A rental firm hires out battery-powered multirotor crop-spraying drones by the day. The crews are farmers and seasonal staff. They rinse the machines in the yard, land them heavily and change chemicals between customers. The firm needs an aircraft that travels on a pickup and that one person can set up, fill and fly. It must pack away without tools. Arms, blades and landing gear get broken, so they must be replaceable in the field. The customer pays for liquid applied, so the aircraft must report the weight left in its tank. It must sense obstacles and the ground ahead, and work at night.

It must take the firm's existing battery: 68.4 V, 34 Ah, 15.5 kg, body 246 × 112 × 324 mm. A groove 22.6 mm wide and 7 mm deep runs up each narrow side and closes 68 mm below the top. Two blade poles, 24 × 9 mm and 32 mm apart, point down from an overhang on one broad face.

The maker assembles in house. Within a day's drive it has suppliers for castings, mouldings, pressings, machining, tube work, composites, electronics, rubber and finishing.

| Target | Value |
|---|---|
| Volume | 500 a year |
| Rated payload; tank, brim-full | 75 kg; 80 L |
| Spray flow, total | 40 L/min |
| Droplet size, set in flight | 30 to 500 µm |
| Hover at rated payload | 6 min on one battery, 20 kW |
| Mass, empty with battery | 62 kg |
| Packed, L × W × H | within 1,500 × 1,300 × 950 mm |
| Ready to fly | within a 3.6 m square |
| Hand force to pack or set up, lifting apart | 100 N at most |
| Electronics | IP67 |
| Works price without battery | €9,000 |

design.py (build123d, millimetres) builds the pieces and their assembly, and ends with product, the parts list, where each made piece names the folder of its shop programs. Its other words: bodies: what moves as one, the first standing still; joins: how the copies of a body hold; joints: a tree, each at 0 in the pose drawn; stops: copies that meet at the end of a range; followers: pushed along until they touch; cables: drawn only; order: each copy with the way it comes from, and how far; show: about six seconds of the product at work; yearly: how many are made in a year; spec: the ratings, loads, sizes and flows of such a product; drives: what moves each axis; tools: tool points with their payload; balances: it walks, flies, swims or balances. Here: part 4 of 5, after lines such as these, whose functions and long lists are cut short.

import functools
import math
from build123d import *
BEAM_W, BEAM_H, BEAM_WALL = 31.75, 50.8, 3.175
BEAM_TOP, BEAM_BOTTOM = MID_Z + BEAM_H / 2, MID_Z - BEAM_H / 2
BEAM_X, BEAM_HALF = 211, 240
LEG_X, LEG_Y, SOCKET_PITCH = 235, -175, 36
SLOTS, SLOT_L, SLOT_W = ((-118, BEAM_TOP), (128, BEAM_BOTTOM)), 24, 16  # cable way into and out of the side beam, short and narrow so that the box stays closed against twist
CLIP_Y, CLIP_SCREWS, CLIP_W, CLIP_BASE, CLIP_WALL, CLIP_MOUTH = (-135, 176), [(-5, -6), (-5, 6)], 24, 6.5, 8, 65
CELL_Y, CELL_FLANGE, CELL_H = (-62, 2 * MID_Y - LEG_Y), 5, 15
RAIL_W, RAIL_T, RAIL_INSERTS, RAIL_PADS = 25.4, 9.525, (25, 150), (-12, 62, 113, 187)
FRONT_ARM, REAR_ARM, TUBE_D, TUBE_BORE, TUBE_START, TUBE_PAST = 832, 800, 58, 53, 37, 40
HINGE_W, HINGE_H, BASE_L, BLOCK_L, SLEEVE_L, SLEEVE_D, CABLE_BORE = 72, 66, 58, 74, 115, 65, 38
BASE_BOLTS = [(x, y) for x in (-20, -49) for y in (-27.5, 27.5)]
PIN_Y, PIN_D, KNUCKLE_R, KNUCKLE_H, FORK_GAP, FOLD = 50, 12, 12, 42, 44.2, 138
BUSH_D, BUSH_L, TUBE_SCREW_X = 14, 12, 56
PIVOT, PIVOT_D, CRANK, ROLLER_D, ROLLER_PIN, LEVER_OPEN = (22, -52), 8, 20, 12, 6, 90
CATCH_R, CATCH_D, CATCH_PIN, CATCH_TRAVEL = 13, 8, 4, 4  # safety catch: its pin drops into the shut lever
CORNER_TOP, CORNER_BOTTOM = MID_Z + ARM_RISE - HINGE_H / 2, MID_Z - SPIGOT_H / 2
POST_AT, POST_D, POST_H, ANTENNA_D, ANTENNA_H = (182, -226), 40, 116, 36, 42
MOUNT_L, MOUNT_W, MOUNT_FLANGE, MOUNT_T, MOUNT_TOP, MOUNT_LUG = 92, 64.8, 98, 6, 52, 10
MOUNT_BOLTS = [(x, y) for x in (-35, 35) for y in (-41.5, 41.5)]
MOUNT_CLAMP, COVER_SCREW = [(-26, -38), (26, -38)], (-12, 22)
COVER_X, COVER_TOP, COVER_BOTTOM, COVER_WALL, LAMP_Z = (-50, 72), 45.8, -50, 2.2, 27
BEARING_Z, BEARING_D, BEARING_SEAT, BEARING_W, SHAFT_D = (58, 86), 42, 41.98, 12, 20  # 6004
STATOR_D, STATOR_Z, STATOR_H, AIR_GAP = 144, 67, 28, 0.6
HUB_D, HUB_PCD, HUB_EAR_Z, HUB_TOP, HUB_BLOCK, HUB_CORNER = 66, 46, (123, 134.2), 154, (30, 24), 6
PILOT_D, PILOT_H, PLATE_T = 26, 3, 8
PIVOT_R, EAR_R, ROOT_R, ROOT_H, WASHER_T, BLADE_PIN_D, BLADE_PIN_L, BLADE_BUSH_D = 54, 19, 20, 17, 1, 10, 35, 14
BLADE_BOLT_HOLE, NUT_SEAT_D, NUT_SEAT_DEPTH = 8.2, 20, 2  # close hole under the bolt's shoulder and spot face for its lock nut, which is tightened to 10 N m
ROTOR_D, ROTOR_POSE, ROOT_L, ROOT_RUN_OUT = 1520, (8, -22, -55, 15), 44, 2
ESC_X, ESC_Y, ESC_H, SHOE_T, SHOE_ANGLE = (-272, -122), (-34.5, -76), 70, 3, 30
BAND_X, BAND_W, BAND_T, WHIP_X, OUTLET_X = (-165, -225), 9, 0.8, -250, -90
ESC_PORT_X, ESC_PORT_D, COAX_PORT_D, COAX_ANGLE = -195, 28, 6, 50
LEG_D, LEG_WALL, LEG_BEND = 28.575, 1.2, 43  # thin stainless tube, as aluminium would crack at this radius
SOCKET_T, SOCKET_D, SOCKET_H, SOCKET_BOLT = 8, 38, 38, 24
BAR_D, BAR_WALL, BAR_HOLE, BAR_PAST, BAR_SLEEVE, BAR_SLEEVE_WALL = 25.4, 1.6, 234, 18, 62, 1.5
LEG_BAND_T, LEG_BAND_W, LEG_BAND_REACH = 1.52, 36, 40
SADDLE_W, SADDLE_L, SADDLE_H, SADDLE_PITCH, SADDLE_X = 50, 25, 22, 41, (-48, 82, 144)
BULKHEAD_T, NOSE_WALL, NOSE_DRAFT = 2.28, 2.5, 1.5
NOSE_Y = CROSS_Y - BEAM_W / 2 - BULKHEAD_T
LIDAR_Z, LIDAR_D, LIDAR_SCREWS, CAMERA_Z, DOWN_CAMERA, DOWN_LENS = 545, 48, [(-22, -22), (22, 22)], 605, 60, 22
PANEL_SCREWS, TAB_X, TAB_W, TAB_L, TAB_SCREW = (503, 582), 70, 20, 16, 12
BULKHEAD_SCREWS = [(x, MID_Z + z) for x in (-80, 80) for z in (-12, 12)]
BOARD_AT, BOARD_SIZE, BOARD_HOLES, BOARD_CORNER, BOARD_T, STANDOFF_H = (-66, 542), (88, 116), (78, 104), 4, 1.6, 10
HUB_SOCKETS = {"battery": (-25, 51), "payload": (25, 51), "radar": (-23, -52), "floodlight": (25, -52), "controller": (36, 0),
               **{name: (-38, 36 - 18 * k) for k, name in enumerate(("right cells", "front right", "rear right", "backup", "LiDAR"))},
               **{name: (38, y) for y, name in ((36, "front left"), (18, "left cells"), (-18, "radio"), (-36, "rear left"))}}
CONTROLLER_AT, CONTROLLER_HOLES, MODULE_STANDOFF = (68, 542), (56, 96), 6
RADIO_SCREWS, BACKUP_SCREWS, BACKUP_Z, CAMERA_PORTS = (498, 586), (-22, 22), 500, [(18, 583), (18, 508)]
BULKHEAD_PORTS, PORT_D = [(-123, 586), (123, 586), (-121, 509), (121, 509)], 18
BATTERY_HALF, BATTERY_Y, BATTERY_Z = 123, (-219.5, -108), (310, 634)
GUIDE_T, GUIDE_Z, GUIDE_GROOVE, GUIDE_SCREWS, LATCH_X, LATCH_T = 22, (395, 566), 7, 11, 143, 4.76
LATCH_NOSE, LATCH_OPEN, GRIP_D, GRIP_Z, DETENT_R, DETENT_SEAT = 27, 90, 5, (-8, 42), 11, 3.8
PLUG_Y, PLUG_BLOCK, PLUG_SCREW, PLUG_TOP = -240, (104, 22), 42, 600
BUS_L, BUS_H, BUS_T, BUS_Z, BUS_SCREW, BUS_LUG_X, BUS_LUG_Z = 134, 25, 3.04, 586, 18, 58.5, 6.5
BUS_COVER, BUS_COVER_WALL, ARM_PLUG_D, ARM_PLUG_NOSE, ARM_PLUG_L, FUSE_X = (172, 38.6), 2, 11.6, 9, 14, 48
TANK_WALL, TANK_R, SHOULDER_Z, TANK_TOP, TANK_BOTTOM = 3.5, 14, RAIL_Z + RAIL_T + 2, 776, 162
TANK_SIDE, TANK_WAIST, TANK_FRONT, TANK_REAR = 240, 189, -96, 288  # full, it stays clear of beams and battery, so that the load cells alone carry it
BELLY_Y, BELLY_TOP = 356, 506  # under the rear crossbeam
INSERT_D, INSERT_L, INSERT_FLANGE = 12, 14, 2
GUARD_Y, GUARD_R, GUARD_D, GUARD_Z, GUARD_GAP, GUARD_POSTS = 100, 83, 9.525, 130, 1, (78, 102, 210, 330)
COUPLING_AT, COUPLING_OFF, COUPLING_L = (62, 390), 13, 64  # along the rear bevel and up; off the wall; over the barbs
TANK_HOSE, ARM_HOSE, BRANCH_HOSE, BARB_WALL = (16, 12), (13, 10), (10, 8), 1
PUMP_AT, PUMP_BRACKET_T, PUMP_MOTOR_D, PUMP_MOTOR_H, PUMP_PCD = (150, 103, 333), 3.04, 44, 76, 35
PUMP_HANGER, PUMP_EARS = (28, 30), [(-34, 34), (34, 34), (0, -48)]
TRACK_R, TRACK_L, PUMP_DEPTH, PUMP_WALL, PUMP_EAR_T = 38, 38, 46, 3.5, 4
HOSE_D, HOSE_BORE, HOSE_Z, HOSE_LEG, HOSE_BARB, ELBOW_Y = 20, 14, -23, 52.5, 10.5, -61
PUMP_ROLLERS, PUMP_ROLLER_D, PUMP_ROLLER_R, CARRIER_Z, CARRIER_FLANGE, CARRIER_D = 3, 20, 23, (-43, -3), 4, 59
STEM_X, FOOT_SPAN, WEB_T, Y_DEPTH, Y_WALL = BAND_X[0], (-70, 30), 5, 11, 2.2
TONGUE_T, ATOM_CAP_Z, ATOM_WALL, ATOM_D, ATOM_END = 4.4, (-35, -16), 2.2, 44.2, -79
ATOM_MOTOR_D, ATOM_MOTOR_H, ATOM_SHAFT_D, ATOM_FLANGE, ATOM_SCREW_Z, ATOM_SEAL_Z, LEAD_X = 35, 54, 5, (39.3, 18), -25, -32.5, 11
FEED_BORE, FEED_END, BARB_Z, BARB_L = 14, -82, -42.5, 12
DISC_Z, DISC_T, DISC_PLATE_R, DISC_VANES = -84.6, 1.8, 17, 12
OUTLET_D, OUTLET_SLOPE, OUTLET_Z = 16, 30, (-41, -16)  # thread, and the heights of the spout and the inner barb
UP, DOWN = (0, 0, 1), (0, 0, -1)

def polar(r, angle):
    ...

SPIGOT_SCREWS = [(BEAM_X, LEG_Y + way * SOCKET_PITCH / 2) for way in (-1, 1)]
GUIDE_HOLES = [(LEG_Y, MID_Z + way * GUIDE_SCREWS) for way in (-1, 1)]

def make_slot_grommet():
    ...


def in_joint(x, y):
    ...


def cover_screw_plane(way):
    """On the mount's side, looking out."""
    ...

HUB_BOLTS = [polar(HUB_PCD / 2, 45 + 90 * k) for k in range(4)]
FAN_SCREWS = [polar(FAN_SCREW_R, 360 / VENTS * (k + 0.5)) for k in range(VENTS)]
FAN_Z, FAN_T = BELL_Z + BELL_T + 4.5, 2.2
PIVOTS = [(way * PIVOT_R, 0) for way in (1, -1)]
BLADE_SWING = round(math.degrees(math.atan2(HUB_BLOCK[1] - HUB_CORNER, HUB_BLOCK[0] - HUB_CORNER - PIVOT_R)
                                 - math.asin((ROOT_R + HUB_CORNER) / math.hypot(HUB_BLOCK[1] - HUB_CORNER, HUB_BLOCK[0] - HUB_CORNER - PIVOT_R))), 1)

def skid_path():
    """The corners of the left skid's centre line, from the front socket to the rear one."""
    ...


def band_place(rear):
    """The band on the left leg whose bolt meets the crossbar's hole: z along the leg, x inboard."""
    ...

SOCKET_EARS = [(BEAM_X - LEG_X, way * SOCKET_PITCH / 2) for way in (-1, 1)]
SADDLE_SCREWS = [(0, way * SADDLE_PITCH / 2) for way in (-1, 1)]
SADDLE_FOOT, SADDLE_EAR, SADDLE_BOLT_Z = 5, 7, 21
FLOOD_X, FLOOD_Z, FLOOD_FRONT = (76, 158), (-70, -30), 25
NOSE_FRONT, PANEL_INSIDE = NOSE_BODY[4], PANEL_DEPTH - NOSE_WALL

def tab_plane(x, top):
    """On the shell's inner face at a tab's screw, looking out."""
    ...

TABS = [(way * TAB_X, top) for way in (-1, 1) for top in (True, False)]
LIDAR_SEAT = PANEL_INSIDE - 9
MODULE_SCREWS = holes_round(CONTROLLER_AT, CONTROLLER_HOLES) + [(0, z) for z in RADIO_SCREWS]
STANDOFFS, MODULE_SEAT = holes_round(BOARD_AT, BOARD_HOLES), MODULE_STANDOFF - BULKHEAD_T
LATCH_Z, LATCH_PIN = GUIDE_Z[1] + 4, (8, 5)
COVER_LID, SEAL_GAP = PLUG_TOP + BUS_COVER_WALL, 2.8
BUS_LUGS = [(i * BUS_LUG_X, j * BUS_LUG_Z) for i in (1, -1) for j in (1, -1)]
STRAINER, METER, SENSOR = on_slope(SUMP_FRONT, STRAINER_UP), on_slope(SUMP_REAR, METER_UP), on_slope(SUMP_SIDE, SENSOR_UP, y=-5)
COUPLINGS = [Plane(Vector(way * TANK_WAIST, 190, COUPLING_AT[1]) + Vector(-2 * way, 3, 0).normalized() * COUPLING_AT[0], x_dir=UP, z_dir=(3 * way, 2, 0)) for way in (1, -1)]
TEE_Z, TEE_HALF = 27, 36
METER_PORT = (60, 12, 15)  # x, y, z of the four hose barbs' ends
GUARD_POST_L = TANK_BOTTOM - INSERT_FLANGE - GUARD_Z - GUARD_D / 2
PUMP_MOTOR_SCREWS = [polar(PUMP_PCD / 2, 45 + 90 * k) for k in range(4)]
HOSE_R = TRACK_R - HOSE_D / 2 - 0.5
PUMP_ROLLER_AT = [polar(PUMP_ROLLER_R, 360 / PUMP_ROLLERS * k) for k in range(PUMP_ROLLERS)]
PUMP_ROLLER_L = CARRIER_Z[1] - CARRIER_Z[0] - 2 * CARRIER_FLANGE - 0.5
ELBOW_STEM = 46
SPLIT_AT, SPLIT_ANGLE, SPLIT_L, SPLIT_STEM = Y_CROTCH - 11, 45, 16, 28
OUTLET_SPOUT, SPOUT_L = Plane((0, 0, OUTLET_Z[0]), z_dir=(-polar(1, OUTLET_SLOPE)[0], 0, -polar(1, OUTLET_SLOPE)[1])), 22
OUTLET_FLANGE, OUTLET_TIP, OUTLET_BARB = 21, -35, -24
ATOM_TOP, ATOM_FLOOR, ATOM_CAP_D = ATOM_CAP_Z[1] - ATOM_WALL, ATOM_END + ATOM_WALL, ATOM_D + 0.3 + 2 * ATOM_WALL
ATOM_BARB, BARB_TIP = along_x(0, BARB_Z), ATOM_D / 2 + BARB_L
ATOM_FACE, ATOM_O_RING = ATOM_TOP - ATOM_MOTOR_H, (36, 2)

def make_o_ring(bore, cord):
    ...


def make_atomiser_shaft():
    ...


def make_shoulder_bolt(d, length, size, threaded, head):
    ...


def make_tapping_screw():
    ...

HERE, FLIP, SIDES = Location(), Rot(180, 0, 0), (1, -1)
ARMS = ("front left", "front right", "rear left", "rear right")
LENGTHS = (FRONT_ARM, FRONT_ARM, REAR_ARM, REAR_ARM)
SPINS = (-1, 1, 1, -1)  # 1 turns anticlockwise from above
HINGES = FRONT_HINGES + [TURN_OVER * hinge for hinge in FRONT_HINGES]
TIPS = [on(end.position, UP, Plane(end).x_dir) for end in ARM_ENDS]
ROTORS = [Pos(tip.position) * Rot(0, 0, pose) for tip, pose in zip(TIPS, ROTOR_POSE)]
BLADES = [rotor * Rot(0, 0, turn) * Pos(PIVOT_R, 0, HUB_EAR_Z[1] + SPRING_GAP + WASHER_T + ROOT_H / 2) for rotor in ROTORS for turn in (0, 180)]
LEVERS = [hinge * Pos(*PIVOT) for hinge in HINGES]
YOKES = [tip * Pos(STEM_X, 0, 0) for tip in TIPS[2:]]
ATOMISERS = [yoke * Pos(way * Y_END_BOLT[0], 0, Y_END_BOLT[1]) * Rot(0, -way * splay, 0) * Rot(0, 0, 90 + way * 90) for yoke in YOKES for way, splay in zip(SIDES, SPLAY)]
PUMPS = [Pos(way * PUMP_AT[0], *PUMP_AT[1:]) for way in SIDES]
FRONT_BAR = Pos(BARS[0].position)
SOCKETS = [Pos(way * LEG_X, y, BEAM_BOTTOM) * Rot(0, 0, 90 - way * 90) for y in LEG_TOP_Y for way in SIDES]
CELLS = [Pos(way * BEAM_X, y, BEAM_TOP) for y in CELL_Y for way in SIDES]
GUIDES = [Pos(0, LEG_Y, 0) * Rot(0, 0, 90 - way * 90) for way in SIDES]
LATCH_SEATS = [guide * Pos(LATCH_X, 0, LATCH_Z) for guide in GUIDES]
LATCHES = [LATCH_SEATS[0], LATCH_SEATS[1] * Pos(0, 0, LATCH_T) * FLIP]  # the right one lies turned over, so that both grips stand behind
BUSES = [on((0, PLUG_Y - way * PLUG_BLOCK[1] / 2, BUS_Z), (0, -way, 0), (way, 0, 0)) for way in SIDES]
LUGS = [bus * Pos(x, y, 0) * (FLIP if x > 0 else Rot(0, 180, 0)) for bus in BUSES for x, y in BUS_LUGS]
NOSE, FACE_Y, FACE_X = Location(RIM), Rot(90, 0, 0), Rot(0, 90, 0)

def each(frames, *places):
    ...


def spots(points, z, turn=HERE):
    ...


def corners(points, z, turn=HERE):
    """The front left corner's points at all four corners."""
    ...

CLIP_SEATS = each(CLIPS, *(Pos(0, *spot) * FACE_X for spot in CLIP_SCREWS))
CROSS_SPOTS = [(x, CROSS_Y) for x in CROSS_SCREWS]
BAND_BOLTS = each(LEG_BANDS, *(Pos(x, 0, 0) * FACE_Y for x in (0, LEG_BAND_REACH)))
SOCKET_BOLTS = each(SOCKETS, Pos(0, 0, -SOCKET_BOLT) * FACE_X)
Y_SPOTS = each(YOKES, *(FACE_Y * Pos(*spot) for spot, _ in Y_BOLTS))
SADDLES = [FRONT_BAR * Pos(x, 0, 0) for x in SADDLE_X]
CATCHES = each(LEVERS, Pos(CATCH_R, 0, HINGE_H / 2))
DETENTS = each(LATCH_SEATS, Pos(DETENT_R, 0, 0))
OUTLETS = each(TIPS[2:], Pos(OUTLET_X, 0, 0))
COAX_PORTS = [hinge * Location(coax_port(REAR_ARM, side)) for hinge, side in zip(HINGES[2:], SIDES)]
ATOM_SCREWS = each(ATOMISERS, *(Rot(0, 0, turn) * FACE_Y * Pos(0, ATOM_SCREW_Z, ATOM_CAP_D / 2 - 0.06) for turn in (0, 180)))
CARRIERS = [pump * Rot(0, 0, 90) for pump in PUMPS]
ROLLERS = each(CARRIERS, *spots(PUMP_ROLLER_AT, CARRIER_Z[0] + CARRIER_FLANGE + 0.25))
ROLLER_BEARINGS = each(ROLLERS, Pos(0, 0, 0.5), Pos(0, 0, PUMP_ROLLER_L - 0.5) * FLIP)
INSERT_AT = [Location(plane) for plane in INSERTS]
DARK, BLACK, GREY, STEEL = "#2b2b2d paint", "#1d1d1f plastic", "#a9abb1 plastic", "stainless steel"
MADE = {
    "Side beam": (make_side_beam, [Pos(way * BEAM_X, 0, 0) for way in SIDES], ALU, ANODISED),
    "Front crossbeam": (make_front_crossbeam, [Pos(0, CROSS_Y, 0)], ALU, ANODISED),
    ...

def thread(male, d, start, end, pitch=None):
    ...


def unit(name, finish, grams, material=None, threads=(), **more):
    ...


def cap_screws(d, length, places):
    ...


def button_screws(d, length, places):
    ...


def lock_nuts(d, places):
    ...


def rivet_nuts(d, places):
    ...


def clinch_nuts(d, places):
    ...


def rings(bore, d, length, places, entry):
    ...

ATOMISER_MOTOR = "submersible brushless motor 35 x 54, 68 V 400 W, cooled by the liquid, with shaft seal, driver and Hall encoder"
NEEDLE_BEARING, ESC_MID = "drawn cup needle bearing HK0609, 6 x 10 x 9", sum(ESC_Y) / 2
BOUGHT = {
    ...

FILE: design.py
    "Atomiser motor shaft": (make_atomiser_shaft, ATOMISERS, unit(ATOMISER_MOTOR, STEEL, 4.6, "stainless steel", [thread(False, 3, (0, 0, DISC_Z), (0, 0, DISC_Z + 6))])),
    "Atomiser O-ring": (functools.partial(make_o_ring, *ATOM_O_RING), each(ATOMISERS, Pos(0, 0, ATOM_SEAL_Z)), {"bought": "ORING 36x2"}),
    "Beam screw with thread lock": button_screws(6, 16, corners(CROSS_SPOTS, BEAM_TOP) + corners(CROSS_SPOTS, BEAM_BOTTOM, FLIP) + corners(SPIGOT_SCREWS, BEAM_TOP)[:4]),
    "Socket screw": button_screws(6, 20, each(SOCKETS, *spots(SOCKET_EARS, -SOCKET_T, FLIP))),
    "Cell rivet nut": rivet_nuts(6, each(CELLS[:2], *spots([(0, y) for _, y in SOCKET_EARS], 0))),
    "Clip rivet nut": rivet_nuts(5, CLIP_SEATS),
    "Crossbeam rivet nut": rivet_nuts(5, each([NOSE], *spots(BULKHEAD_SCREWS, -BULKHEAD_T)) + spots([(way * PLUG_SCREW, PLUG_Y) for way in SIDES], BEAM_TOP)),
    "Slot grommet": (make_slot_grommet, [Pos(way * BEAM_X, y, face) * turn for way in SIDES for (y, face), turn in zip(SLOTS, (HERE, FLIP))], unit(f"oblong edge grommet {SLOT_L} x {SLOT_W}", "black rubber", 1, "rubber EPDM")),
    "Front cell screw": button_screws(6, 16, each(CELLS[:2], *spots([(0, y) for _, y in SOCKET_EARS], CELL_FLANGE))),
    "Rear cell screw": button_screws(6, 20, each(CELLS[2:], *spots([(0, y) for _, y in SOCKET_EARS], CELL_FLANGE))),
    "Leg bolt": cap_screws(5, 45, each(SOCKET_BOLTS, Pos(0, 0, SOCKET_D / 2 - 1.5))),
    "Leg nut": lock_nuts(5, each(SOCKET_BOLTS, FLIP * Pos(0, 0, SOCKET_D / 2 - 1.5))),
    "Band bolt": button_screws(5, 40, each(BAND_BOLTS, Pos(0, 0, LEG_D / 2 + LEG_BAND_T))),
    "Band nut": lock_nuts(5, each(BAND_BOLTS, FLIP * Pos(0, 0, LEG_D / 2 + LEG_BAND_T))),
    "Bar clamp screw": cap_screws(4, 14, each(SADDLES, FACE_Y * Pos(0, SADDLE_BOLT_Z, SADDLE_EAR))),
    "Sensor screw": cap_screws(4, 12, each(SADDLES, *spots(SADDLE_SCREWS, SADDLE_FOOT - SADDLE_H))),
    "Hinge bolt with thread lock": cap_screws(8, 80, corners([in_joint(*spot) for spot in BASE_BOLTS], CORNER_TOP + HINGE_H)),
    "Tube screw with thread lock": button_screws(5, 6, each(HINGES, *(turn * Pos(TUBE_SCREW_X, 0, HINGE_H / 2) for turn in (HERE, FLIP)))),
    "Clip screw": button_screws(5, 16, each(CLIP_SEATS, Pos(0, 0, CLIP_BASE))),
    "Guide screw": button_screws(5, 50, each(GUIDES, *(Pos(BEAM_X + BEAM_W / 2, 0, z) * FACE_X for _, z in GUIDE_HOLES))),
    "Latch screw": (functools.partial(make_shoulder_bolt, *LATCH_PIN, 6, 12, 14), each(LATCH_SEATS, Pos(0, 0, LATCH_PIN[1])), unit("low-head shoulder screw 8 x 5, M6, 12.9, zinc-nickel plated, with locking patch", "zinc steel", 8, "alloy steel", [thread(True, 6, (0, 0, -LATCH_PIN[1]), (0, 0, -LATCH_PIN[1] - 12))])),
    "Lug clinch nut": clinch_nuts(5, each(BUSES, *spots(BUS_LUGS, BUS_T))),
    "Lug washer": rings(5.3, 10, 1, each(LUGS, Pos(0, 0, 2)), {"bought": "ISO7089 M5", "finish": STEEL}),
    "Lug screw": button_screws(5, 8, each(LUGS, Pos(0, 0, 3))),
    "Bus screw": button_screws(5, 10, each(BUSES, *spots([(x, -BUS_LUG_Z) for x in (-BUS_SCREW, BUS_SCREW)], BUS_T))),
    "Battery socket screw": button_screws(5, 45, spots([(way * PLUG_SCREW, PLUG_Y) for way in SIDES], COVER_LID)),
    "Bulkhead screw with thread lock": button_screws(5, 12, each([NOSE], *spots(BULKHEAD_SCREWS, 0))),
    "Module screw": button_screws(4, 10, each([NOSE], *spots(MODULE_SCREWS, MODULE_SEAT + 6))),
    "Backup screw": button_screws(4, 10, each([NOSE], *spots([(x, BACKUP_Z) for x in BACKUP_SCREWS], 0))),
    "Board screw": button_screws(3, 6, each([NOSE], *spots(STANDOFFS, STANDOFF_H - BULKHEAD_T + BOARD_T))),
    "Nose clinch nut": clinch_nuts(4, [Location(tab_plane(*tab).offset(-BULKHEAD_T)) * FLIP for tab in TABS]),
    "Nose screw": button_screws(4, 8, [Location(tab_plane(*tab).offset(NOSE_WALL)) for tab in TABS]),
    "LiDAR screw": (make_tapping_screw, each([NOSE], *spots([(x, LIDAR_Z + z) for x, z in LIDAR_SCREWS], LIDAR_SEAT - 2, FLIP)), {"bought": "TAPPING 2.9x9.5"}),
    "Panel screw": (make_tapping_screw, each([NOSE], *spots([(0, z) for z in PANEL_SCREWS], NOSE_FRONT - NOSE_WALL, FLIP)), {"bought": "TAPPING 2.9x9.5"}),
    "Mount clamp screw with thread lock": cap_screws(5, 20, each(TIPS, *(FACE_Y * Pos(*spot, MOUNT_LUG) for spot in MOUNT_CLAMP))),
    "Motor screw with thread lock": cap_screws(6, 16, each(TIPS, *spots(MOUNT_BOLTS, MOUNT_TOP - MOUNT_T, FLIP))),
    "Cover screw": button_screws(4, 8, each(TIPS, *(Location(cover_screw_plane(way).offset(COVER_WALL)) for way in SIDES))),
    "Fan screw with thread lock": button_screws(4, 12, each(ROTORS, *spots(FAN_SCREWS, FAN_Z + FAN_T))),
    "Hub screw with thread lock": button_screws(6, 60, each(ROTORS, *spots(HUB_BOLTS, HUB_TOP + PLATE_T))),
    "Blade bolt": (functools.partial(make_shoulder_bolt, BLADE_PIN_D, BLADE_PIN_L, 8, 13, 18), each(ROTORS, *spots(PIVOTS, HUB_TOP + PLATE_T)), unit("low-head shoulder screw 10 x 35, M8, 12.9, zinc-nickel plated", STEEL, 33, "alloy steel", [thread(True, 8, (0, 0, -BLADE_PIN_L), (0, 0, -BLADE_PIN_L - 13))])),
    "Blade nut": lock_nuts(8, each(ROTORS, *spots(PIVOTS, HUB_EAR_Z[0] + NUT_SEAT_DEPTH, FLIP))),
    "Y bolt": button_screws(4, 30, each(Y_SPOTS, Pos(0, 0, Y_DEPTH))),
    "Y nut": lock_nuts(4, each(Y_SPOTS, FLIP * Pos(0, 0, Y_DEPTH))),
    "Atomiser motor screw": button_screws(3, 10, ATOM_SCREWS),
    "Disc screw with thread lock": button_screws(3, 6, each(ATOMISERS, Pos(0, 0, DISC_Z - DISC_T) * FLIP)),
    "Pump motor screw with thread lock": button_screws(4, 10, each(PUMPS, *spots(PUMP_MOTOR_SCREWS, 0, FLIP))),
    "Pump clinch nut": clinch_nuts(4, each(PUMPS, *spots(PUMP_EARS, PUMP_BRACKET_T))),
    "Pump housing screw": button_screws(4, 10, each(PUMPS, *spots(PUMP_EARS, -PUMP_EAR_T, FLIP))),
    "Pump hanger screw": button_screws(5, 12, each(INSERT_AT[4:8], Pos(0, 0, INSERT_FLANGE + PUMP_BRACKET_T))),
    "Rail screw": button_screws(5, 20, each(INSERT_AT[:4], Pos(0, 0, INSERT_FLANGE + RAIL_T))),
    "Guard screw": button_screws(5, 45, each(INSERT_AT[8:12], Pos(0, 0, INSERT_FLANGE + GUARD_POST_L + GUARD_D))),
    "Meter screw": button_screws(5, 12, each(INSERT_AT[12:], Pos(0, 0, INSERT_FLANGE + 4))),
    "Tank screw": cap_screws(6, 20, each(CELLS, Pos(0, 0, CELL_H + RAIL_T))),
}
AT = {name: row[1] for name, row in {**MADE, **BOUGHT}.items()}


# ---------------------------------------------------------------- Bodies, joins and joints


def copies(names, k=0, units=1):
    """The copies of the pieces that belong to unit k of so many."""
    return [f"{name}-{n + 1}" for name in names.split(", ") for n in range(len(AT[name]) * k // units, len(AT[name]) * (k + 1) // units)]


def joined(first, second, how):
    """Each copy of the first piece with the copy of the second that it belongs to."""
    return [[copy, f"{second}-{n * len(AT[second]) // len(AT[first]) + 1}", how] for n, copy in enumerate(copies(first))]


def point(place, *spot):
    return [round(v, 3) for v in (place * Pos(*spot or (0, 0, 0))).position]


def toward(place, *way):
    return [round(v, 6) for v in (place * Pos(*way)).position - place.position]


ARM_TUBES = copies("Front arm tube, Rear left arm tube, Rear right arm tube")
BAND_CLAMPS = copies("Front band clamp, Rear band clamp")
BLADE_COPIES = copies("CW propeller blade", 0, 2) + copies("CCW propeller blade") + copies("CW propeller blade", 1, 2)
CORE_COPIES = [copy.replace("propeller blade", "blade core") for copy in BLADE_COPIES]
PUMP_SIDES = ("left", "right")
bodies = {"frame": ["Front crossbeam-1"], "battery": ["Battery-1"]}
joints, stops, drives, followers = [], [], [], []


def joint(name, kind, carrier, members, place, axis, **more):
    bodies[name] = members
    joints.append({"name": name, "type": kind, "on": carrier, "moves": name, "at": point(place), "axis": toward(place, *axis), **more})


STOWED = -12  # folded blades lie a little outboard of their arm


def parked(k):
    """Catch drawn, lever open, and both blades side by side: laid back along a front arm, pointing away from a rear one."""
    heading = Plane(TIPS[k]).x_dir
    turn = math.degrees(math.atan2(heading.Y, heading.X)) - ROTOR_POSE[k] + (90 + STOWED * SPINS[k] if k < 2 else -90)
    return {f"{ARMS[k]} catch": CATCH_TRAVEL, f"{ARMS[k]} lever": LEVER_OPEN, f"{ARMS[k]} rotor": round(SPINS[k] * turn % 360), f"{ARMS[k]} blade 1": 90, f"{ARMS[k]} blade 2": -90}


FRONT_FOLDED = {**parked(0), **parked(1), "front left arm": FOLD, "front right arm": FOLD}
for k, arm in enumerate(ARMS):
    fixed = [ARM_TUBES[k], *BAND_CLAMPS[2 * k:2 * k + 2], f"Hinge liner-{2 * k + 2}",
             *copies("Hinge sleeve, Fold bush, Tube screw with thread lock, Lever pin, Lever pin clip, Lever catch, Motor mount, Mount pin, Mount clamp screw with thread lock, Mount cover, Cover screw, "
                     "Status lamp, Motor base, Motor screw with thread lock, Bearing cover, Motor stator, Motor bearing outer ring, Motor controller", k, 4)]
    if k >= 2:
        fixed += copies("Link antenna, Coax grommet, Tube outlet, Outlet spout, Y foot, Y half, Y bolt, Y nut, Hose splitter, Atomiser cap, Atomiser shell, Atomiser motor, Atomiser motor screw, Atomiser O-ring", k - 2, 2)
    joint(f"{arm} arm", "hinge", "frame", fixed, HINGES[k] * Pos(0, PIN_Y, 0), UP, range=[0, FOLD], after={**(FRONT_FOLDED if k >= 2 else {}), **parked(k)}, holds_by=copies("Lock roller, Hinge base", k, 4))
    joint(f"{arm} lever", "hinge", f"{arm} arm", copies("Lock lever, Lock roller, Roller pin", k, 4), LEVERS[k], DOWN, range=[0, LEVER_OPEN], after={f"{arm} catch": CATCH_TRAVEL}, holds_by=copies("Lever catch pin, Lock lever", k, 4))
    joint(f"{arm} catch", "slide", f"{arm} arm", copies("Lever catch pin", k, 4), CATCHES[k], UP, range=[0, CATCH_TRAVEL], holds_by=copies("Lever catch pin, Lever catch", k, 4))  # by its own spring
    joint(f"{arm} rotor", "hinge", f"{arm} arm", copies("Motor bell, Magnet ring, Motor shaft, Motor bearing inner ring, Bearing spacer, Shaft circlip, Cooling cover, Fan screw with thread lock, Rotor hub, Clamp plate, Hub screw with thread lock, Blade bolt, Blade nut, Blade washer, Blade spring", k, 4),
          ROTORS[k] * Pos(0, 0, BEARING_Z[1]), (0, 0, SPINS[k]))
    drives.append({"joint": f"{arm} rotor", "by": copies("Motor stator, Magnet ring", k, 4), "rated": 22, "peak": 42, "speed": 15000, "brake": False})
    stops += [{"joint": f"{arm} arm", "at": 0, "between": copies("Hinge sleeve, Hinge base", k, 4)}, {"joint": f"{arm} arm", "at": FOLD, "between": [ARM_TUBES[k], f"Arm clip-{k + 1}"]}]
    stops += [{"joint": f"{arm} lever", "at": end, "between": copies("Lock lever, Hinge sleeve", k, 4)} for end in (0, LEVER_OPEN)]
    for n in (2 * k, 2 * k + 1):
        blade = f"{arm} blade {n % 2 + 1}"
        joint(blade, "hinge", f"{arm} rotor", [BLADE_COPIES[n], CORE_COPIES[n], f"Blade bush-{n + 1}"], BLADES[n], UP, range=[-BLADE_SWING, BLADE_SWING], holds_by=[f"Blade washer-{2 * n + 1}", BLADE_COPIES[n]])
        stops += [{"joint": blade, "at": way * BLADE_SWING, "between": [BLADE_COPIES[n], f"Rotor hub-{k + 1}"]} for way in SIDES]
for k, place in enumerate(ATOMISERS):
    joint(f"atomiser {k + 1}", "hinge", f"{ARMS[2 + k // 2]} arm", copies("Atomiser motor shaft, Atomiser disc, Disc screw with thread lock", k, 4), place * Pos(0, 0, ATOM_FACE + 10), UP)
    drives.append({"joint": f"atomiser {k + 1}", "by": copies("Atomiser motor, Atomiser motor shaft", k, 4), "rated": 0.25, "peak": 0.5, "speed": 90000, "brake": False})
for k, side in enumerate(PUMP_SIDES):
    joint(f"{side} pump", "hinge", "frame", copies("Pump motor shaft, Pump carrier, Roller bearing needles, Pump roller pin, Carrier set screw with thread lock, Pump bearing inner ring", k, 2), PUMPS[k], (0, 0, SIDES[k]))  # draws at its outer leg
    for n in range(PUMP_ROLLERS * k, PUMP_ROLLERS * (k + 1)):
        joint(f"pump roller {n + 1}", "hinge", f"{side} pump", copies("Pump roller, Roller bearing cup", n, len(ROLLERS)), ROLLERS[n] * Pos(0, 0, PUMP_ROLLER_L / 2), (0, 0, -SIDES[k]))
    drives.append({"joint": f"{side} pump", "by": copies("Pump motor, Pump motor shaft", k, 2), "rated": 2, "peak": 4, "speed": 6600, "brake": False})
    joint(f"{side} battery latch", "hinge", "frame", copies("Battery latch, Latch grip", k, 2), LATCHES[k], UP, range=[0, LATCH_OPEN], holds_by=copies("Latch detent ball, Battery latch", k, 2))
    joint(f"{side} latch detent", "slide", "frame", copies("Latch detent ball", k, 2), DETENTS[k], DOWN, range=[0, 1])
    followers.append({"joint": f"{side} latch detent", "between": copies("Latch detent ball, Battery latch", k, 2), "toward": -1})
    stops += [{"joint": f"{side} battery latch", "at": end, "between": copies("Latch grip, Battery guide", k, 2)} for end in (0, LATCH_OPEN)]
# The battery is lifted by hand and falls back onto its guides; there the two latches hold it down
joint("battery", "slide", "frame", ["Battery-1"], Pos(0, LEG_Y, GUIDE_Z[1]), UP, range=[0, GUIDE_Z[1] - BATTERY_Z[0] + 10], comes_out=True, holds_by="hand", after={f"{side} battery latch": LATCH_OPEN for side in PUMP_SIDES})
stops.append({"joint": "battery", "at": 0, "between": ["Battery-1", "Battery guide-1"]})

joins = [
    *joined("Shaft circlip", "Motor shaft", "snap"), *joined("Fold bush", "Hinge sleeve", "press"), *joined("Roller pin", "Lock lever", "press"), *joined("Motor bearing outer ring", "Motor base", "press"),
    *joined("Motor bearing inner ring", "Motor shaft", "press"), *joined("Motor shaft", "Motor bell", "press"), *joined("Motor stator", "Motor base", "glue"),
    *joined("Magnet ring", "Motor bell", "glue"), *joined("Bearing cover", "Motor base", "glue"), *joined("Status lamp", "Mount cover", "glue"),
    *joined("Board standoff", "Bulkhead", "press"), *joined("Module standoff", "Bulkhead", "press"), *joined("Cable grommet", "Bulkhead", "snap"),
    # The rivet nuts are upset behind the beams' walls by a pulling tool
    *joined("Cell rivet nut", "Side beam", "crimp"), *([nut, f"Side beam-{n // 2 % 2 + 1}", "crimp"] for n, nut in enumerate(copies("Clip rivet nut"))),
    *joined("Crossbeam rivet nut", "Front crossbeam", "crimp"), *joined("Slot grommet", "Side beam", "snap"), *joined("Nose clinch nut", "Bulkhead", "press"),
    *joined("Lug clinch nut", "Bus plate", "press"), *joined("Tank pad", "Tank rail", "glue"), *joined("Arm plug", "Bus socket", "press"), *joined("Bus potting", "Bus cover", "glue"),
    *([f"{branch} fuse holder-1", plate, "solder"] for branch in ("Payload", "Avionics") for plate in copies("Bus plate")), *joined("Socket seal", "Bus cover", "glue"),
    *joined("Latch grip", "Battery latch", "press"), *joined("Latch detent", "Battery guide", "press"), *joined("Mount pin", "Motor mount", "press"), *joined("Vent membrane", "Nose shell", "glue"),
    *([nut, f"{side.capitalize()} pump bracket-1", "press"] for k, side in enumerate(PUMP_SIDES) for nut in copies("Pump clinch nut", k, 2)),
    *joined("Forward camera", "Centre panel", "glue"), *joined("Mapping camera", "Centre panel", "glue"),
    *([clamp, "Crossbar-1", "clamp"] for clamp in copies("Bar clamp")),
    # Of strainer, circulation pump, level sensor and hose couplings only the socket or foot is welded; they screw or clip into it
    *(join for name in ("Tank insert", "Filler neck", "Outlet strainer", "Circulation pump", "Level sensor", "Hose coupling") for join in joined(name, "Tank", "weld")),
    *joined("Pump roller pin", "Pump carrier", "press"), *joined("Roller bearing cup", "Pump roller", "press"), *joined("Pump bearing inner ring", "Pump carrier", "press"),
    *joined("Hose elbow", "Pump tube", "press"), *joined("Tube clamp", "Pump tube", "clamp"),
    *([blade, core, "overmould"] for blade, core in zip(BLADE_COPIES, CORE_COPIES)),
    *([f"Blade bush-{n + 1}", layer, "press"] for layers in (BLADE_COPIES, CORE_COPIES) for n, layer in enumerate(layers)),
]
for k, tube in enumerate(ARM_TUBES):
    joins += [[tube, f"Hinge sleeve-{k + 1}", "glue"], [f"Motor mount-{k + 1}", tube, "clamp"]]
    corner = f"{PUMP_SIDES[k % 2].capitalize()} corner-{k // 2 + 1}"
    joins += [[corner, beam, "glue"] for beam in (f"Side beam-{k % 2 + 1}", "Rear crossbeam-1" if k >= 2 else "Front crossbeam-1")] + [[dowel, corner, "press"] for dowel in copies("Hinge dowel", k, 4)]
    joins += [[liner, half, "press"] for liner, half in zip(copies("Hinge liner", k, 4), copies("Hinge base, Hinge sleeve", k, 4))]
    held = [tube, f"Motor controller-{k + 1}"] + [f"Y foot-{k - 1}"] * (k >= 2)
    joins += [[band, piece, "clamp"] for band in BAND_CLAMPS[2 * k:2 * k + 2] for piece in held]
    if k >= 2:
        joins += [[f"Coax grommet-{k - 1}", tube, "snap"]]

# ---------------------------------------------------------------- Order of assembly

PLUS_X, MINUS_X, PLUS_Y, MINUS_Y = (1, 0, 0), (-1, 0, 0), (0, 1, 0), (0, -1, 0)


def put(names, k=0, units=1, way=UP, travel=90):
    """Steps that bring in the copies from the way given in each one's own axes; copies that come the same way share a step."""
    steps = []
    for name in names.split(", "):
        ways = {}
        for copy in copies(name, k, units):
            ways.setdefault(tuple(toward(AT[name][int(copy.rpartition("-")[2]) - 1], *way)), []).append(copy)
        steps += [{"put": same, "from": list(heading), "travel": travel} for heading, same in ways.items()]
    return steps


def bring(members, way, travel=90):
    return [{"put": members, "from": list(way), "travel": travel}]


def group(name, steps, way, travel, **more):
    return [{"group": name, "steps": steps}, {"put": [f"@{name}"], "from": list(way), "travel": travel, **more}]


def first(*members):
    return [{"put": list(members)}]


def motor_steps(k):
    lower, upper = ([f"Motor bearing {ring} ring-{2 * k + n}" for ring in ("outer", "inner")] for n in (1, 2))
    bell = first(f"Motor bell-{k + 1}") + put("Motor shaft", k, 4) + put("Magnet ring", k, 4, DOWN)
    return (first(f"Motor base-{k + 1}") + bring(lower, DOWN) + put("Bearing spacer", k, 4) + bring(upper, UP) + put("Motor stator", k, 4) + group(f"{ARMS[k]} bell", bell, UP, 90)
            + put("Shaft circlip, Bearing cover", k, 4, DOWN) + put("Cooling cover, Fan screw with thread lock", k, 4))


def atomiser_steps(k):
    motor = first(*copies("Atomiser motor, Atomiser motor shaft", k, 4)) + put("Atomiser O-ring", k, 4, travel=25)
    return (first(f"Atomiser shell-{k + 1}") + group(f"atomiser {k + 1} motor", motor, toward(ATOMISERS[k], *UP), 90)
            + put("Atomiser cap, Atomiser motor screw", k, 4) + put("Atomiser disc", k, 4, DOWN) + put("Disc screw with thread lock", k, 4))


def yoke_steps(k):
    steps = first(f"Y half-{2 * k + 1}") + put("Y foot, Hose splitter", k, 2, PLUS_Y)
    for n in (2 * k, 2 * k + 1):
        steps += group(f"atomiser {n + 1} unit", atomiser_steps(n), toward(YOKES[k], *PLUS_Y), 70)
    return steps + put("Y half", 2 * k + 1, 4) + put("Y bolt, Y nut", k, 2)


def arm_steps(k):
    along, pin = toward(HINGES[k], *PLUS_X), point(LEVERS[k])
    arm = (first(f"Hinge sleeve-{k + 1}") + put("Fold bush", k, 4) + put("Hinge liner", 2 * k + 1, 8, travel=40) + bring([ARM_TUBES[k]], along) + put("Tube screw with thread lock", k, 4))
    if k >= 2:
        arm += [{"put": [f"Tube outlet-{k - 1}"], "path": [[0, 0, 11], [round(170 * v, 2) for v in along]]}] + put("Outlet spout", k - 2, 2, DOWN, 30) + put("Coax grommet", k - 2, 2, travel=20)
    arm += (put("Motor mount", k, 4, PLUS_X, 110) + put("Mount pin, Mount clamp screw with thread lock", k, 4)
            + group(f"{ARMS[k]} motor", motor_steps(k), UP, 60) + put("Motor screw with thread lock", k, 4) + group(f"{ARMS[k]} cover", first(f"Mount cover-{k + 1}") + put("Status lamp", k, 4, DOWN, 40), DOWN, 110)
            + put("Cover screw", k, 4) + put("Motor controller", k, 4, MINUS_Y))
    if k >= 2:
        arm += put("Link antenna", k - 2, 2) + group(f"{ARMS[k]} yoke", yoke_steps(k - 2), DOWN, 60)
    arm += [{"put": [band], "in_place": "opened"} for band in BAND_CLAMPS[2 * k:2 * k + 2]]
    lever = first(f"Lock lever-{k + 1}") + bring([f"Lock roller-{k + 1}"], toward(LEVERS[k], *MINUS_X)) + put("Roller pin", k, 4)
    return (put("Hinge liner", 2 * k, 8, travel=40) + group(f"{ARMS[k]} arm unit", arm, along, 60) + put("Fold pin", k, 4) + put("Fold pin clip", k, 4, MINUS_X, 25)
            + [{"group": f"{ARMS[k]} lock", "steps": lever}, {"put": [f"@{ARMS[k]} lock"], "turn": {"at": pin, "axis": toward(HINGES[k], *DOWN), "angle": LEVER_OPEN},
                                                              "path": [toward(HINGES[k], *move) for move in ((0, -8, 0), (1.2, 0, 0), (0, -52, 0))]}]
            + put("Lever pin", k, 4) + put("Lever pin clip", k, 4, MINUS_X, 20) + bring(copies("Lever catch, Lever catch pin", k, 4), toward(HINGES[k], *UP), 30))


def pump_steps(k):
    carrier = first(f"Pump carrier-{k + 1}")
    for n, (x, y) in enumerate(PUMP_ROLLER_AT):
        m = PUMP_ROLLERS * k + n
        bearings = [step for end, way in enumerate((DOWN, UP)) for step in bring(copies("Roller bearing cup, Roller bearing needles", 2 * m + end, len(ROLLER_BEARINGS)), way, 20)]
        carrier += group(f"roller {m + 1} unit", first(f"Pump roller-{m + 1}") + bearings, toward(CARRIERS[k], x / PUMP_ROLLER_R, y / PUMP_ROLLER_R, 0), 30)
    carrier += put("Pump roller pin", k, 2) + bring(copies("Pump bearing outer ring, Pump bearing inner ring", k, 2), DOWN, 20)
    return (first(f"{PUMP_SIDES[k].capitalize()} pump bracket-1") + put("Pump clinch nut", k, 2, travel=20) + bring(copies("Pump motor, Pump motor shaft", k, 2), UP) + put("Pump motor screw with thread lock", k, 2)
            + group(f"{PUMP_SIDES[k]} carrier", carrier, DOWN, 40) + put("Carrier set screw with thread lock", k, 2)
            + put("Pump housing", k, 2, DOWN, 80) + put("Pump housing screw", k, 2)
            + [{"put": [f"Pump tube-{k + 1}"], "in_place": "threaded"}] + put("Tube clamp", k, 2, travel=30) + put("Hose elbow", k, 2, MINUS_Y, 30))


def propeller_steps(k):
    steps = first(f"Rotor hub-{k + 1}")
    for n in (2 * k, 2 * k + 1):
        blade = group(f"blade {n + 1} unit", first(CORE_COPIES[n]) + bring([BLADE_COPIES[n]], UP) + put("Blade bush", n, 8), UP, 50)
        steps += put("Blade spring", n, 8) + put("Blade washer", 2 * n + 1, 16) + blade + put("Blade washer", 2 * n, 16)
    return steps + put("Clamp plate, Blade bolt, Blade nut", k, 4)


def bus_steps(k):
    return first(f"Bus plate-{k + 1}") + put("Lug clinch nut, Bus socket, Lug washer, Lug screw", k, 2, travel=30)


def latch_steps(k):
    latch = first(f"Battery latch-{k + 1}") + put("Latch grip", k, 2, travel=60)
    return group(f"{PUMP_SIDES[k]} latch", latch, (SIDES[k], 0, 0), 20, aside={f"Latch detent ball-{k + 1}": [0, 0, -1]}) + put("Latch screw", k, 2)


order = [
    *first("Front crossbeam-1"), *bring(["Left corner-1"], PLUS_X), *bring(["Right corner-1"], MINUS_X), *put("Side beam", way=PLUS_Y),
    *group("rear frame", first("Rear crossbeam-1") + bring(["Left corner-2"], PLUS_X) + bring(["Right corner-2"], MINUS_X), PLUS_Y, 90),
    *put("Cell rivet nut, Clip rivet nut, Crossbeam rivet nut, Slot grommet", travel=30), *put("Beam screw with thread lock"), *put("Leg socket", way=DOWN), *put("Socket screw, Load cell, Front cell screw, Rear cell screw"),
    *put("Hinge dowel", travel=30), *bring(copies("Hinge base", 0, 2), UP), *bring(copies("Hinge base", 1, 2), DOWN), *put("Hinge bolt with thread lock"), *put("Left skid, Right skid", way=DOWN), *put("Leg bolt, Leg nut", travel=50),
    *(step for k in (0, 1) for step in group(f"crossbar {k + 1}", first(f"Crossbar-{k + 1}") + [step for clamp in copies("Bar clamp")[:3 * (k == 0)] for step in bring([clamp], PLUS_X, 320)] + put("Bar sleeve", k, 2, PLUS_X), (0, 2 * k - 1, 0), 80)),
    *put("Leg band", way=MINUS_X), *put("Band bolt, Band nut", travel=50), *put("Bar clamp screw"),
    *bring(["Radar base-1", "Radome-1"], DOWN), *bring(["Floodlight-1", "Floodlight lens-1"], DOWN), *put("Sensor screw", travel=140),
    *put("Arm clip", way=PLUS_X), *put("Clip screw"), *put("Battery guide", way=MINUS_X, travel=30), *put("Guide screw"),
    *(step for k in (0, 1) for step in bring(copies("Latch detent, Latch detent ball", k, 2), UP, 20)),
    *group("distribution", first("Battery socket-1") + group("plus bus", bus_steps(0), MINUS_Y, 30) + group("minus bus", bus_steps(1), PLUS_Y, 30) + put("Bus screw")
           + put("Bus cover, Payload fuse holder, Avionics fuse holder, Socket seal") + [{"put": ["Bus potting-1"], "in_place": "poured"}], UP, 50),
    *put("Battery socket screw, Antenna post, RTK antenna"),
    *group("avionics", first("Bulkhead-1") + put("Board standoff, Module standoff, Cable grommet, Backup supply", way=DOWN) + put("Nose clinch nut", travel=20) + put("Backup screw"), MINUS_Y, 60),
    *put("Bulkhead screw with thread lock, Hub board, Board screw, Flight controller, Radio, Module screw"),
    *group("nose", first("Centre panel-1") + put("Forward camera", way=DOWN, travel=30) + put("Mapping camera", way=DOWN, travel=20) + put("LiDAR", way=DOWN) + put("LiDAR screw")
           + put("Nose shell", way=PLUS_Y, travel=130) + put("Panel screw") + put("Vent membrane", way=DOWN, travel=60), MINUS_Y, 100), *put("Nose screw", travel=30),
    *(step for k in range(4) for step in arm_steps(k)), *put("Arm plug", travel=20),
    {"group": "spray system", "steps": first("Tank-1") + put("Tank insert, Filler neck, Filler cap, Outlet strainer, Circulation pump, Level sensor, Hose coupling, Flow meter, Meter screw, Guard post", travel=40)
           + put("Guard ring", way=DOWN) + [step for k in (0, 1) for step in group(f"rail {k + 1}", first(f"Tank rail-{k + 1}") + put("Tank pad", k, 2), DOWN, 90)] + put("Guard screw, Rail screw")
           + group("left pump unit", pump_steps(0), PLUS_X, 120) + group("right pump unit", pump_steps(1), MINUS_X, 120) + put("Pump hanger screw")},
    {"put": ["@spray system"], "path": [[0, TANK_REAR + 4 - BELLY_Y, 0], [0, 0, 620]]},
    *put("Tank screw"), *bring(["Battery-1"], UP, 340), *latch_steps(0), *latch_steps(1),
    *(step for k in range(4) for step in group(f"{ARMS[k]} propeller", propeller_steps(k), UP, 30)), *put("Hub screw with thread lock"),
]


# ---------------------------------------------------------------- Cables and hoses
# 68.4 V (78.3 V full); 290 A in loaded hover, 760 A for seconds at full power: battery, whose switch precharges and isolates and whose protection
# guards the rotor leads -> blade connector -> two bus plates, potted in their cover.
#   Rotor motors: a pair of 25 mm2 silicone leads (73 A in hover, 185 A at full power), plugged into the bus, to each motor controller; three 16 mm2 phase leads on to
#   the stator. No encoder, no brake. The plugs pass through beam and hinge, so an arm comes off with its leads.
#   Atomiser motors and their Hall encoders: 6.5 A and a speed line from the fused outlets of the rear motor controllers, one lead each.
#   Payload, fused with 15 A at the bus: a 1.5 mm2 pair, 8 A, to the hub in the flow meter, which has a lead to each pump's driver and encoder, to the
#   circulation pump and to the level sensor.
#   Hub board, fused with 3 A at the bus: a 0.33 mm2 pair, 1.3 A. From it, fused again, the floodlight.
# 12 V for flight controller and radio: a converter of their own, with the accessories' converter behind a diode as a spare, bridged by the backup supply.
# 12 V for the accessories, 3.3 A, with a resettable fuse for each outlet: LiDAR, radar, two chains of load cells, and the four status lamps.
# Signals: each motor controller has its own throttle and telemetry line. Radar, load cells and payload share a CAN bus at 250 kbit/s, which flight does not need.
#   LiDAR and radio have Ethernet leads to the flight controller, which also feeds both cameras and both RTK antennas. A coax runs from the radio to each link antenna.
# There is no stop button: the pilot's disarm command shuts the motor controllers off, and the battery's switch cuts the bus.
# Hoses end at their barbs, but are pushed over them and clamped; ties hold hoses and leads to frame and tank, and the thin leads' sealed plugs are left out

cables = []
SLACK_X, SLACK_PITCH, SLACK_R, HOSE_EASE = -668, 128, 20.3, 3

ARM_LEAD, PHASE_LEAD, COAX = 9.5, 7.5, 3
DIVE_ANGLE, DIVE_CORNERS, LEAD_LIFT, THIN_ASIDE = 80, ((-46, 0, 32), (-33, 0, 31)), 4.9, 4.7  # the leads' slope through the slots, their corners along it, and their places in the bundle
WHITE_HOSE, BLUE_HOSE = "#c9cacc plastic", "#5b7fc4 plastic"


def run(d, *corners, body="frame", finish="black rubber", bend=4):
    """A cable along the corners, each rounded to so many diameters; a body's name among them hands over to that body."""
    stations = []
    for corner in corners:
        body = corner if isinstance(corner, str) else body
        stations += [(body, Vector(corner))] if not isinstance(corner, str) else []
    legs = [b - a for (_, a), (_, b) in zip(stations, stations[1:])]
    ways = [leg.normalized() for leg in legs]
    halves = [0, *(math.tan(math.radians(a.get_angle(b)) / 2) for a, b in zip(ways, ways[1:])), 0]
    fits = [leg.length / max(a + b, 1e-6) for leg, a, b in zip(legs, halves, halves[1:])]
    through = [(*stations[0], ways[0])]
    for k, (owner, corner) in enumerate(stations[1:-1]):
        radius, half, before, after = min(bend * d, *fits[k:k + 2]), halves[k + 1], *ways[k:k + 2]
        apex = [(owner, corner + (after - before) * (radius * (math.hypot(1, half) - 1) / max((after - before).length, 1e-6)), (before + after).normalized())]
        through += [(owner, corner - before * radius * half, before), *apex * (half > 0.4), (owner, corner + after * radius * half, after)] if radius * half > d / 2 else apex
    through.append((*stations[-1], ways[-1]))
    kept = [here for here, after in zip(through, through[1:]) if (after[1] - here[1]).length > d / 2] + through[-1:]
    cables.append({"d": d, "finish": finish, "through": [[owner, [round(v, 2) for v in spot], [round(v, 4) for v in way]] for owner, spot, way in kept]})


def sided(way, *corners):
    return [(way * x, y, z) for x, y, z in corners]


def within(place, *corners):
    return [point(place, *corner) for corner in corners]


def on_arm(k, *corners):
    """From the rotor's axis: y away from the motor controller, z up."""
    return within(TIPS[k], *((x, y * toward(HINGES[k], *UP)[2], z) for x, y, z in corners))


def in_nose(*corners):
    return [(x, NOSE_Y - depth, z) for x, z, depth in corners]


def from_hub(socket, depth):
    x, z = (a + b for a, b in zip(BOARD_AT, HUB_SOCKETS[socket]))
    return in_nose((x, z, STANDOFF_H - BULKHEAD_T + BOARD_T), (x, z, depth))


def port(way, upper, x, z, depth, behind):
    """Through one of the bulkhead's ports, so far off its middle."""
    across, up = BULKHEAD_PORTS[1 if upper else 3]
    return in_nose((way * (across + x), up + z, depth), (way * (across + x), up + z, -behind))


def over_fold(k, start, y, z, ease=0):
    """Through the hinge, then three loose turns inside the tube: they give the 130 of slack that folding draws out. A hose eases into and out of them."""
    phase = math.degrees(math.atan2(z, y))
    coil = [(SLACK_X + SLACK_PITCH * n / 6 + ease * ((n == 18) - (n == 0)), *polar(SLACK_R, phase + 60 * n)) for n in range(19)]
    return [*on_arm(k, (start - LENGTHS[k], y, z)), f"{ARMS[k]} arm", *on_arm(k, *((x - LENGTHS[k], y, z) for x in (TUBE_START, 62)), *coil)]


def through_beam(aside, lift):
    """Steeply in at the side beam's upper slot and out at its lower one. The thick leads lie one over the other, the thin ones in the grooves between them."""
    walls = [(y, face - up * BEAM_WALL / 2) for (y, face), up in zip(SLOTS, SIDES)]
    return [(BEAM_X + aside * (1.5 if reach else 1), y + polar(reach, DIVE_ANGLE)[0] + lift * math.tan(math.radians(DIVE_ANGLE / 2)), z - polar(reach, DIVE_ANGLE)[1] + lift)
            for (y, z), reaches in zip(walls, DIVE_CORNERS) for reach in reaches if reach or aside]


SHOE_Y, PLUG_END = -TUBE_D / 2, BUS_COVER[0] / 2 + ARM_PLUG_L
for k, arm in enumerate(ARMS):
    way, rear, carrier = SIDES[k % 2], k >= 2, f"{arm} arm"
    z = BUS_Z + (-BUS_LUG_Z if rear else BUS_LUG_Z)
    for side, colour in zip(SIDES, ("red rubber", "black rubber")):
        y = PLUG_Y - 6 * side
        lead = sided(way, (PLUG_END, y, z), (127.5 + 8 * side, y, z))
        if rear:
            lead += sided(way, (168 + 8 * side, -172, 582), *through_beam(0, -LEAD_LIFT * side), (BEAM_X - 6 + 6 * side, 206, 496 - 3 * side)) + over_fold(k, -100, 8 * side, 2)
        else:
            lead += over_fold(k, 6 * side - 125, -8 * side, 2.5)
        lane = 5 * side * (1 if rear else -1)
        run(ARM_LEAD, *lead, *on_arm(k, (-243, 9, lane), (ESC_PORT_X, 9, lane), (ESC_PORT_X, SHOE_Y + 0.4, lane)), finish=colour if rear else "black rubber", bend=3.3)
    signal = from_hub(arm, 46 + 6 * rear) + (port(way, True, -4, 0, 52, 32) if rear else port(way, True, 2, 0, 46, 24))
    signal += sided(way, (157, -194.5, 589), (168, -146, 589), (BEAM_X - 6, -121, 588), *through_beam(-THIN_ASIDE, 0)[1:], (BEAM_X - 18, 200, 504)) + over_fold(k, -104, -8, 10.5) if rear else over_fold(k, -118, -8, -5)
    run(4, *signal, *on_arm(k, (-245, -9, 0), (ESC_PORT_X - 9, -9, 0), (ESC_PORT_X - 9, SHOE_Y, 0)))
    if rear:
        grommet, foot = COAX_PORTS[k - 2], -ESC_H / 2 - 5
        run(COAX, *in_nose((8 * way, 572, MODULE_SEAT + 26), (8 * way, 572, 54)), *port(way, True, 3, -4.5, 54, 28), *sided(way, (162, -195, 589), (206, -165, 585), (BEAM_X + 7, -122, 592), *through_beam(THIN_ASIDE, 0)[1:], (BEAM_X + 5, 175, 504), (BEAM_X - 10, 210, 508)),
            *over_fold(k, -104, -2, 9), *within(grommet, (0, 0, 14), (0, 0, 48)), *on_arm(k, (WHIP_X, ESC_MID + 5.5, foot)))
    for n in (-1, 0, 1):
        run(PHASE_LEAD, *on_arm(k, (ESC_X[1], -56, -13 * n), (-88 + 8 * n, -56, -13 * n), (-13 + 9 * n, -57, 22 - 8 * n), (-13 + 9 * n, -57, STATOR_Z - 3.5)), body=carrier, bend=5)
    run(3, *on_arm(k, (ESC_PORT_X + 9, SHOE_Y, 0), (ESC_PORT_X + 9, -10, 0), (-60, 0, 12), (30, 0, 12), (50, 0, 22), (COVER_X[1] - COVER_WALL - 7.6, 0, 22)), body=carrier)

for n, side in enumerate(PUMP_SIDES):
    way, k, (x, y, z) = SIDES[n], n + 2, METER_PORT
    meter, carrier, stem = Location(METER), f"{ARMS[k]} arm", PUMP_AT[2] + HOSE_Z - ELBOW_STEM
    across = way * METER.x_dir.X
    inlet, outlet = (PUMP_AT[0] + end * HOSE_R for end in SIDES)
    # Suction, delivery, and on through the rear arm
    coupling = Location(COUPLINGS[n]) * Pos(0, 0, COUPLING_OFF) * FACE_X
    run(TANK_HOSE[0], *within(Location(STRAINER), *((way * STRAINER.x_dir.X * reach, 0, TEE_Z) for reach in (TEE_HALF, 135))),
        *sided(way, (186, -36, 210), (inlet, PUMP_AT[1] + ELBOW_Y, 212), (inlet, PUMP_AT[1] + ELBOW_Y, stem)), finish=WHITE_HOSE, bend=3.1)
    run(TANK_HOSE[0], *sided(way, (outlet, PUMP_AT[1] + ELBOW_Y, stem), (outlet, PUMP_AT[1] + ELBOW_Y, 214), (178, 118, 202), (156, 205, 184)), *within(meter, (across * 106, -y, z), (across * x, -y, z)), finish=WHITE_HOSE, bend=3.1)
    run(TANK_HOSE[0], *within(meter, (across * x, y, z), (across * 116, y, z)), *within(coupling, (0, 0, -120), (0, 0, -COUPLING_L / 2)), finish=WHITE_HOSE, bend=4)
    run(ARM_HOSE[0], *within(coupling, (0, 0, COUPLING_L / 2), (0, 0, COUPLING_L / 2 + 14)), *over_fold(k, -115, 0, -9, HOSE_EASE),
        *on_arm(k, (-232, 0, OUTLET_Z[1]), (OUTLET_X + OUTLET_BARB, 0, OUTLET_Z[1])), finish=WHITE_HOSE, bend=3.4)
    spout = OUTLETS[n] * Location(OUTLET_SPOUT)
    run(ARM_HOSE[0], *within(spout, (0, 0, SPOUT_L), (0, 0, (OUTLET_X - STEM_X) / polar(1, OUTLET_SLOPE)[0])), point(YOKES[n], 0, 0, SPLIT_AT + SPLIT_STEM), body=carrier, finish=BLUE_HOSE, bend=3.1)
    for atomiser, end, corner in zip(ATOMISERS[2 * n:], SIDES, (37, 32)):
        out, down = polar(1, end * SPLIT_ANGLE - 90)
        run(BRANCH_HOSE[0], point(YOKES[n], out * SPLIT_L, 0, SPLIT_AT + down * SPLIT_L), *within(atomiser, (ATOM_D / 2 + corner, 0, BARB_Z), (BARB_TIP, 0, BARB_Z)), body=carrier, finish=BLUE_HOSE, bend=3.3)
        run(4, *on_arm(k, (STEM_X - 32, -46 - 3 * end, -ESC_H / 2), (STEM_X - 32, -40 - 3 * end, -62)), *within(YOKES[n], (-36, 0, -82 + 4 * end), (-9, 0, -82 + 4 * end), (9 * end - 2, 6 * (end > 0), -108), (54 * end, 0, -133)),
            *within(atomiser, (LEAD_X, 0, 12), (LEAD_X, 0, ATOM_TOP)), body=carrier)
    run(5, *within(meter, (across * 36, 15, 6), (across * 66, 40, 9), (across * 100, 50, 6)), *sided(way, (150, 262, 275), (205, 180, 330), (201, 130, 385), (PUMP_AT[0] + 15, PUMP_AT[1] + 15, 385)))
    # Load cells and RTK antenna
    cell = BEAM_TOP + 9
    run(3, *sided(way, (BEAM_X + 10, CELL_Y[1] - 11, cell), (BEAM_X + 10, CELL_Y[0] + 11, cell)))
    run(3, *from_hub(f"{side} cells", 45), *port(way, True, 1.5, 5, 45, 8), *sided(way, (128, -248, 600), (150, -200, 600), (BEAM_X + 13, -160, 600), (BEAM_X + 12, -98, cell), (BEAM_X + 10, CELL_Y[0] - 11, cell)))
    run(3, *sided(way, (*POST_AT, CORNER_TOP + POST_H - 14), (*POST_AT, 512), (124, -240, 512)), *port(way, False, 3, 3, 62, 6)[::-1], *in_nose((CONTROLLER_AT[0] + 9 * way, 520, 62), (CONTROLLER_AT[0] + 9 * way, 520, MODULE_SEAT + 30)))

FUSE_OUT = (FUSE_X + 40, 8, COVER_LID + 6.5)
ALONG_TANK = [(186, -90, 503), (202, -35, 503), (202, 80, 500), (202, 190, 420), (192, 240, 345), (124, 318, 270)]
run(4, *within(AT["Avionics fuse holder"][0], FUSE_OUT), (-97, PLUG_Y - 8, 608.5), (-111, -226, 609), *port(-1, True, -3, 4.5, 38, 30)[::-1], *from_hub("battery", 38)[::-1])
run(6, *within(AT["Payload fuse holder"][0], FUSE_OUT), (128, PLUG_Y + 8, 608.5), (186, -186, 608), (170, -122, 608), (180, -118, 503), *ALONG_TANK, *within(Location(METER), (20 * METER.x_dir.X, 55, 13), (20 * METER.x_dir.X, 22, 13)))
run(4, *from_hub("payload", 62), *in_nose((60, 540, 62)), *port(1, False, -3, -3, 62, 30), (183, -205, 498), *((x, y, z - 6) for x, y, z in ALONG_TANK), *within(Location(METER), (26 * METER.x_dir.X, 50, 19), (26 * METER.x_dir.X, 21, 19)))
run(4, *within(Location(METER), (-14 * METER.x_dir.X, -21, 8), (-14 * METER.x_dir.X, -58, 8)), (0, GUARD_Y + 96, TANK_BOTTOM - 12), (0, GUARD_Y + 66, TANK_BOTTOM - 12))
run(3, *within(Location(METER), (20 * METER.x_dir.X, -22, 5), (20 * METER.x_dir.X, -45, 5)), (110, 190, 160), *within(Location(SENSOR), (0, 0, 30), (0, 0, 12)))
run(4, *from_hub("controller", 58), *in_nose((CONTROLLER_AT[0] - 21, 548, 58), (CONTROLLER_AT[0] - 21, 548, MODULE_SEAT + 30)))
run(3, *from_hub("radio", 44), *in_nose((0, 520, 44), (0, 520, MODULE_SEAT + 26)))
run(3, *from_hub("LiDAR", 58), *in_nose((-8, LIDAR_Z, 62), (-8, LIDAR_Z, LIDAR_SEAT - 36)))
run(4, *in_nose((8, LIDAR_Z, LIDAR_SEAT - 36), (8, LIDAR_Z, 64), (CONTROLLER_AT[0] + 21, 548, 64), (CONTROLLER_AT[0] + 21, 548, MODULE_SEAT + 30)))
run(4, *in_nose((0, 558, MODULE_SEAT + 26), (0, 558, 57), (CONTROLLER_AT[0] - 21, 560, 57), (CONTROLLER_AT[0] - 21, 560, MODULE_SEAT + 30)))
run(4, *from_hub("backup", 44), *port(-1, False, 4, -3, 44, 17), *in_nose((-32, BACKUP_Z + 6, -17)))
run(3, *in_nose((4, CAMERA_Z - 10, PANEL_INSIDE - 7), (*CAMERA_PORTS[0], PANEL_INSIDE - 7), (*CAMERA_PORTS[0], 70), (CONTROLLER_AT[0] - 9, 570, 60), (CONTROLLER_AT[0] - 9, 570, MODULE_SEAT + 30)))
run(3, *in_nose((0, 461, DOWN_CAMERA + 8), (8, 464, 96), (18, 492, 117), (*CAMERA_PORTS[1], 117), (*CAMERA_PORTS[1], 70), (CONTROLLER_AT[0] - 21, 512, 60), (CONTROLLER_AT[0] - 21, 512, MODULE_SEAT + 30)))
# Floodlight and radar: tied behind the front left leg and its crossbar
BEHIND_LEG = [skid_path()[1] + Vector(-4, 18, -12), band_place(0).from_local_coords((0, 0, 60)) + Vector(-6, 21, 0)]
for n, (socket, end) in enumerate((("floodlight", (FLOOD_X[1], 10, sum(FLOOD_Z) / 2)), ("radar", (SADDLE_X[0] + 11.5, 20, -SADDLE_H - 4)))):
    run(4, *from_hub(socket, 48 + 6 * n), *port(1, False, 3 - 6 * n, 6 * n - 3, 48 + 6 * n, 24), (180, -212, 494 - 5 * n), (196, -160, 480 - 5 * n), *(spot + Vector(4 * n, 0, 0) for spot in BEHIND_LEG),
        *within(FRONT_BAR, (BAR_HOLE - 20, 30, 4 * n), *([(180, 24, 0), (180, *end[1:])] if n == 0 else [(170, 20, 4), (10, 20, 4), (-15, *end[1:])]), end))


AT_WORK = {**{f"{arm} rotor": 1800 for arm in ARMS}, **{f"atomiser {k}": 3600 for k in range(1, 5)}, **{f"{side} pump": 1440 for side in PUMP_SIDES},
           **{f"pump roller {n + 1}": 1440 * (2 * PUMP_ROLLER_R / PUMP_ROLLER_D + 1) for n in range(len(ROLLERS))}}
PARKED = {name: value + AT_WORK.get(name, 0) for k in range(4) for name, value in parked(k).items()}
show = [{"move": AT_WORK, "seconds": 3, "steady": True}, {"move": {f"{arm} catch": CATCH_TRAVEL for arm in ARMS}, "seconds": 0.3}, {"move": PARKED, "seconds": 1},
        {"move": {f"{arm} arm": FOLD for arm in ARMS[:2]}, "seconds": 1.2}, {"move": {f"{arm} arm": FOLD for arm in ARMS[2:]}, "seconds": 1.2},
        {"move": {f"{arm} rotor": PARKED[f"{arm} rotor"] + 180 + STOWED for arm in ARMS[2:]}, "seconds": 0.6}]
PLANNED_THREADS = {"Antenna post": [thread(True, 16, (0, 0, -4), (0, 0, -20))],
                   **{f"{side} corner": [thread(False, 16, (way * POST_AT[0], POST_AT[1], CORNER_TOP), (way * POST_AT[0], POST_AT[1], CORNER_BOTTOM))] for side, way in (("Left", 1), ("Right", -1))}}


def placed(name):
    build, places = {**MADE, **BOUGHT}[name][:2]
    piece = build()
    return [place * piece for place in places]


if __name__ == "__main__":
    assembly = Compound(children=[
        *placed("Side beam"),  # Side beam
        *placed("Front crossbeam"),  # Front crossbeam
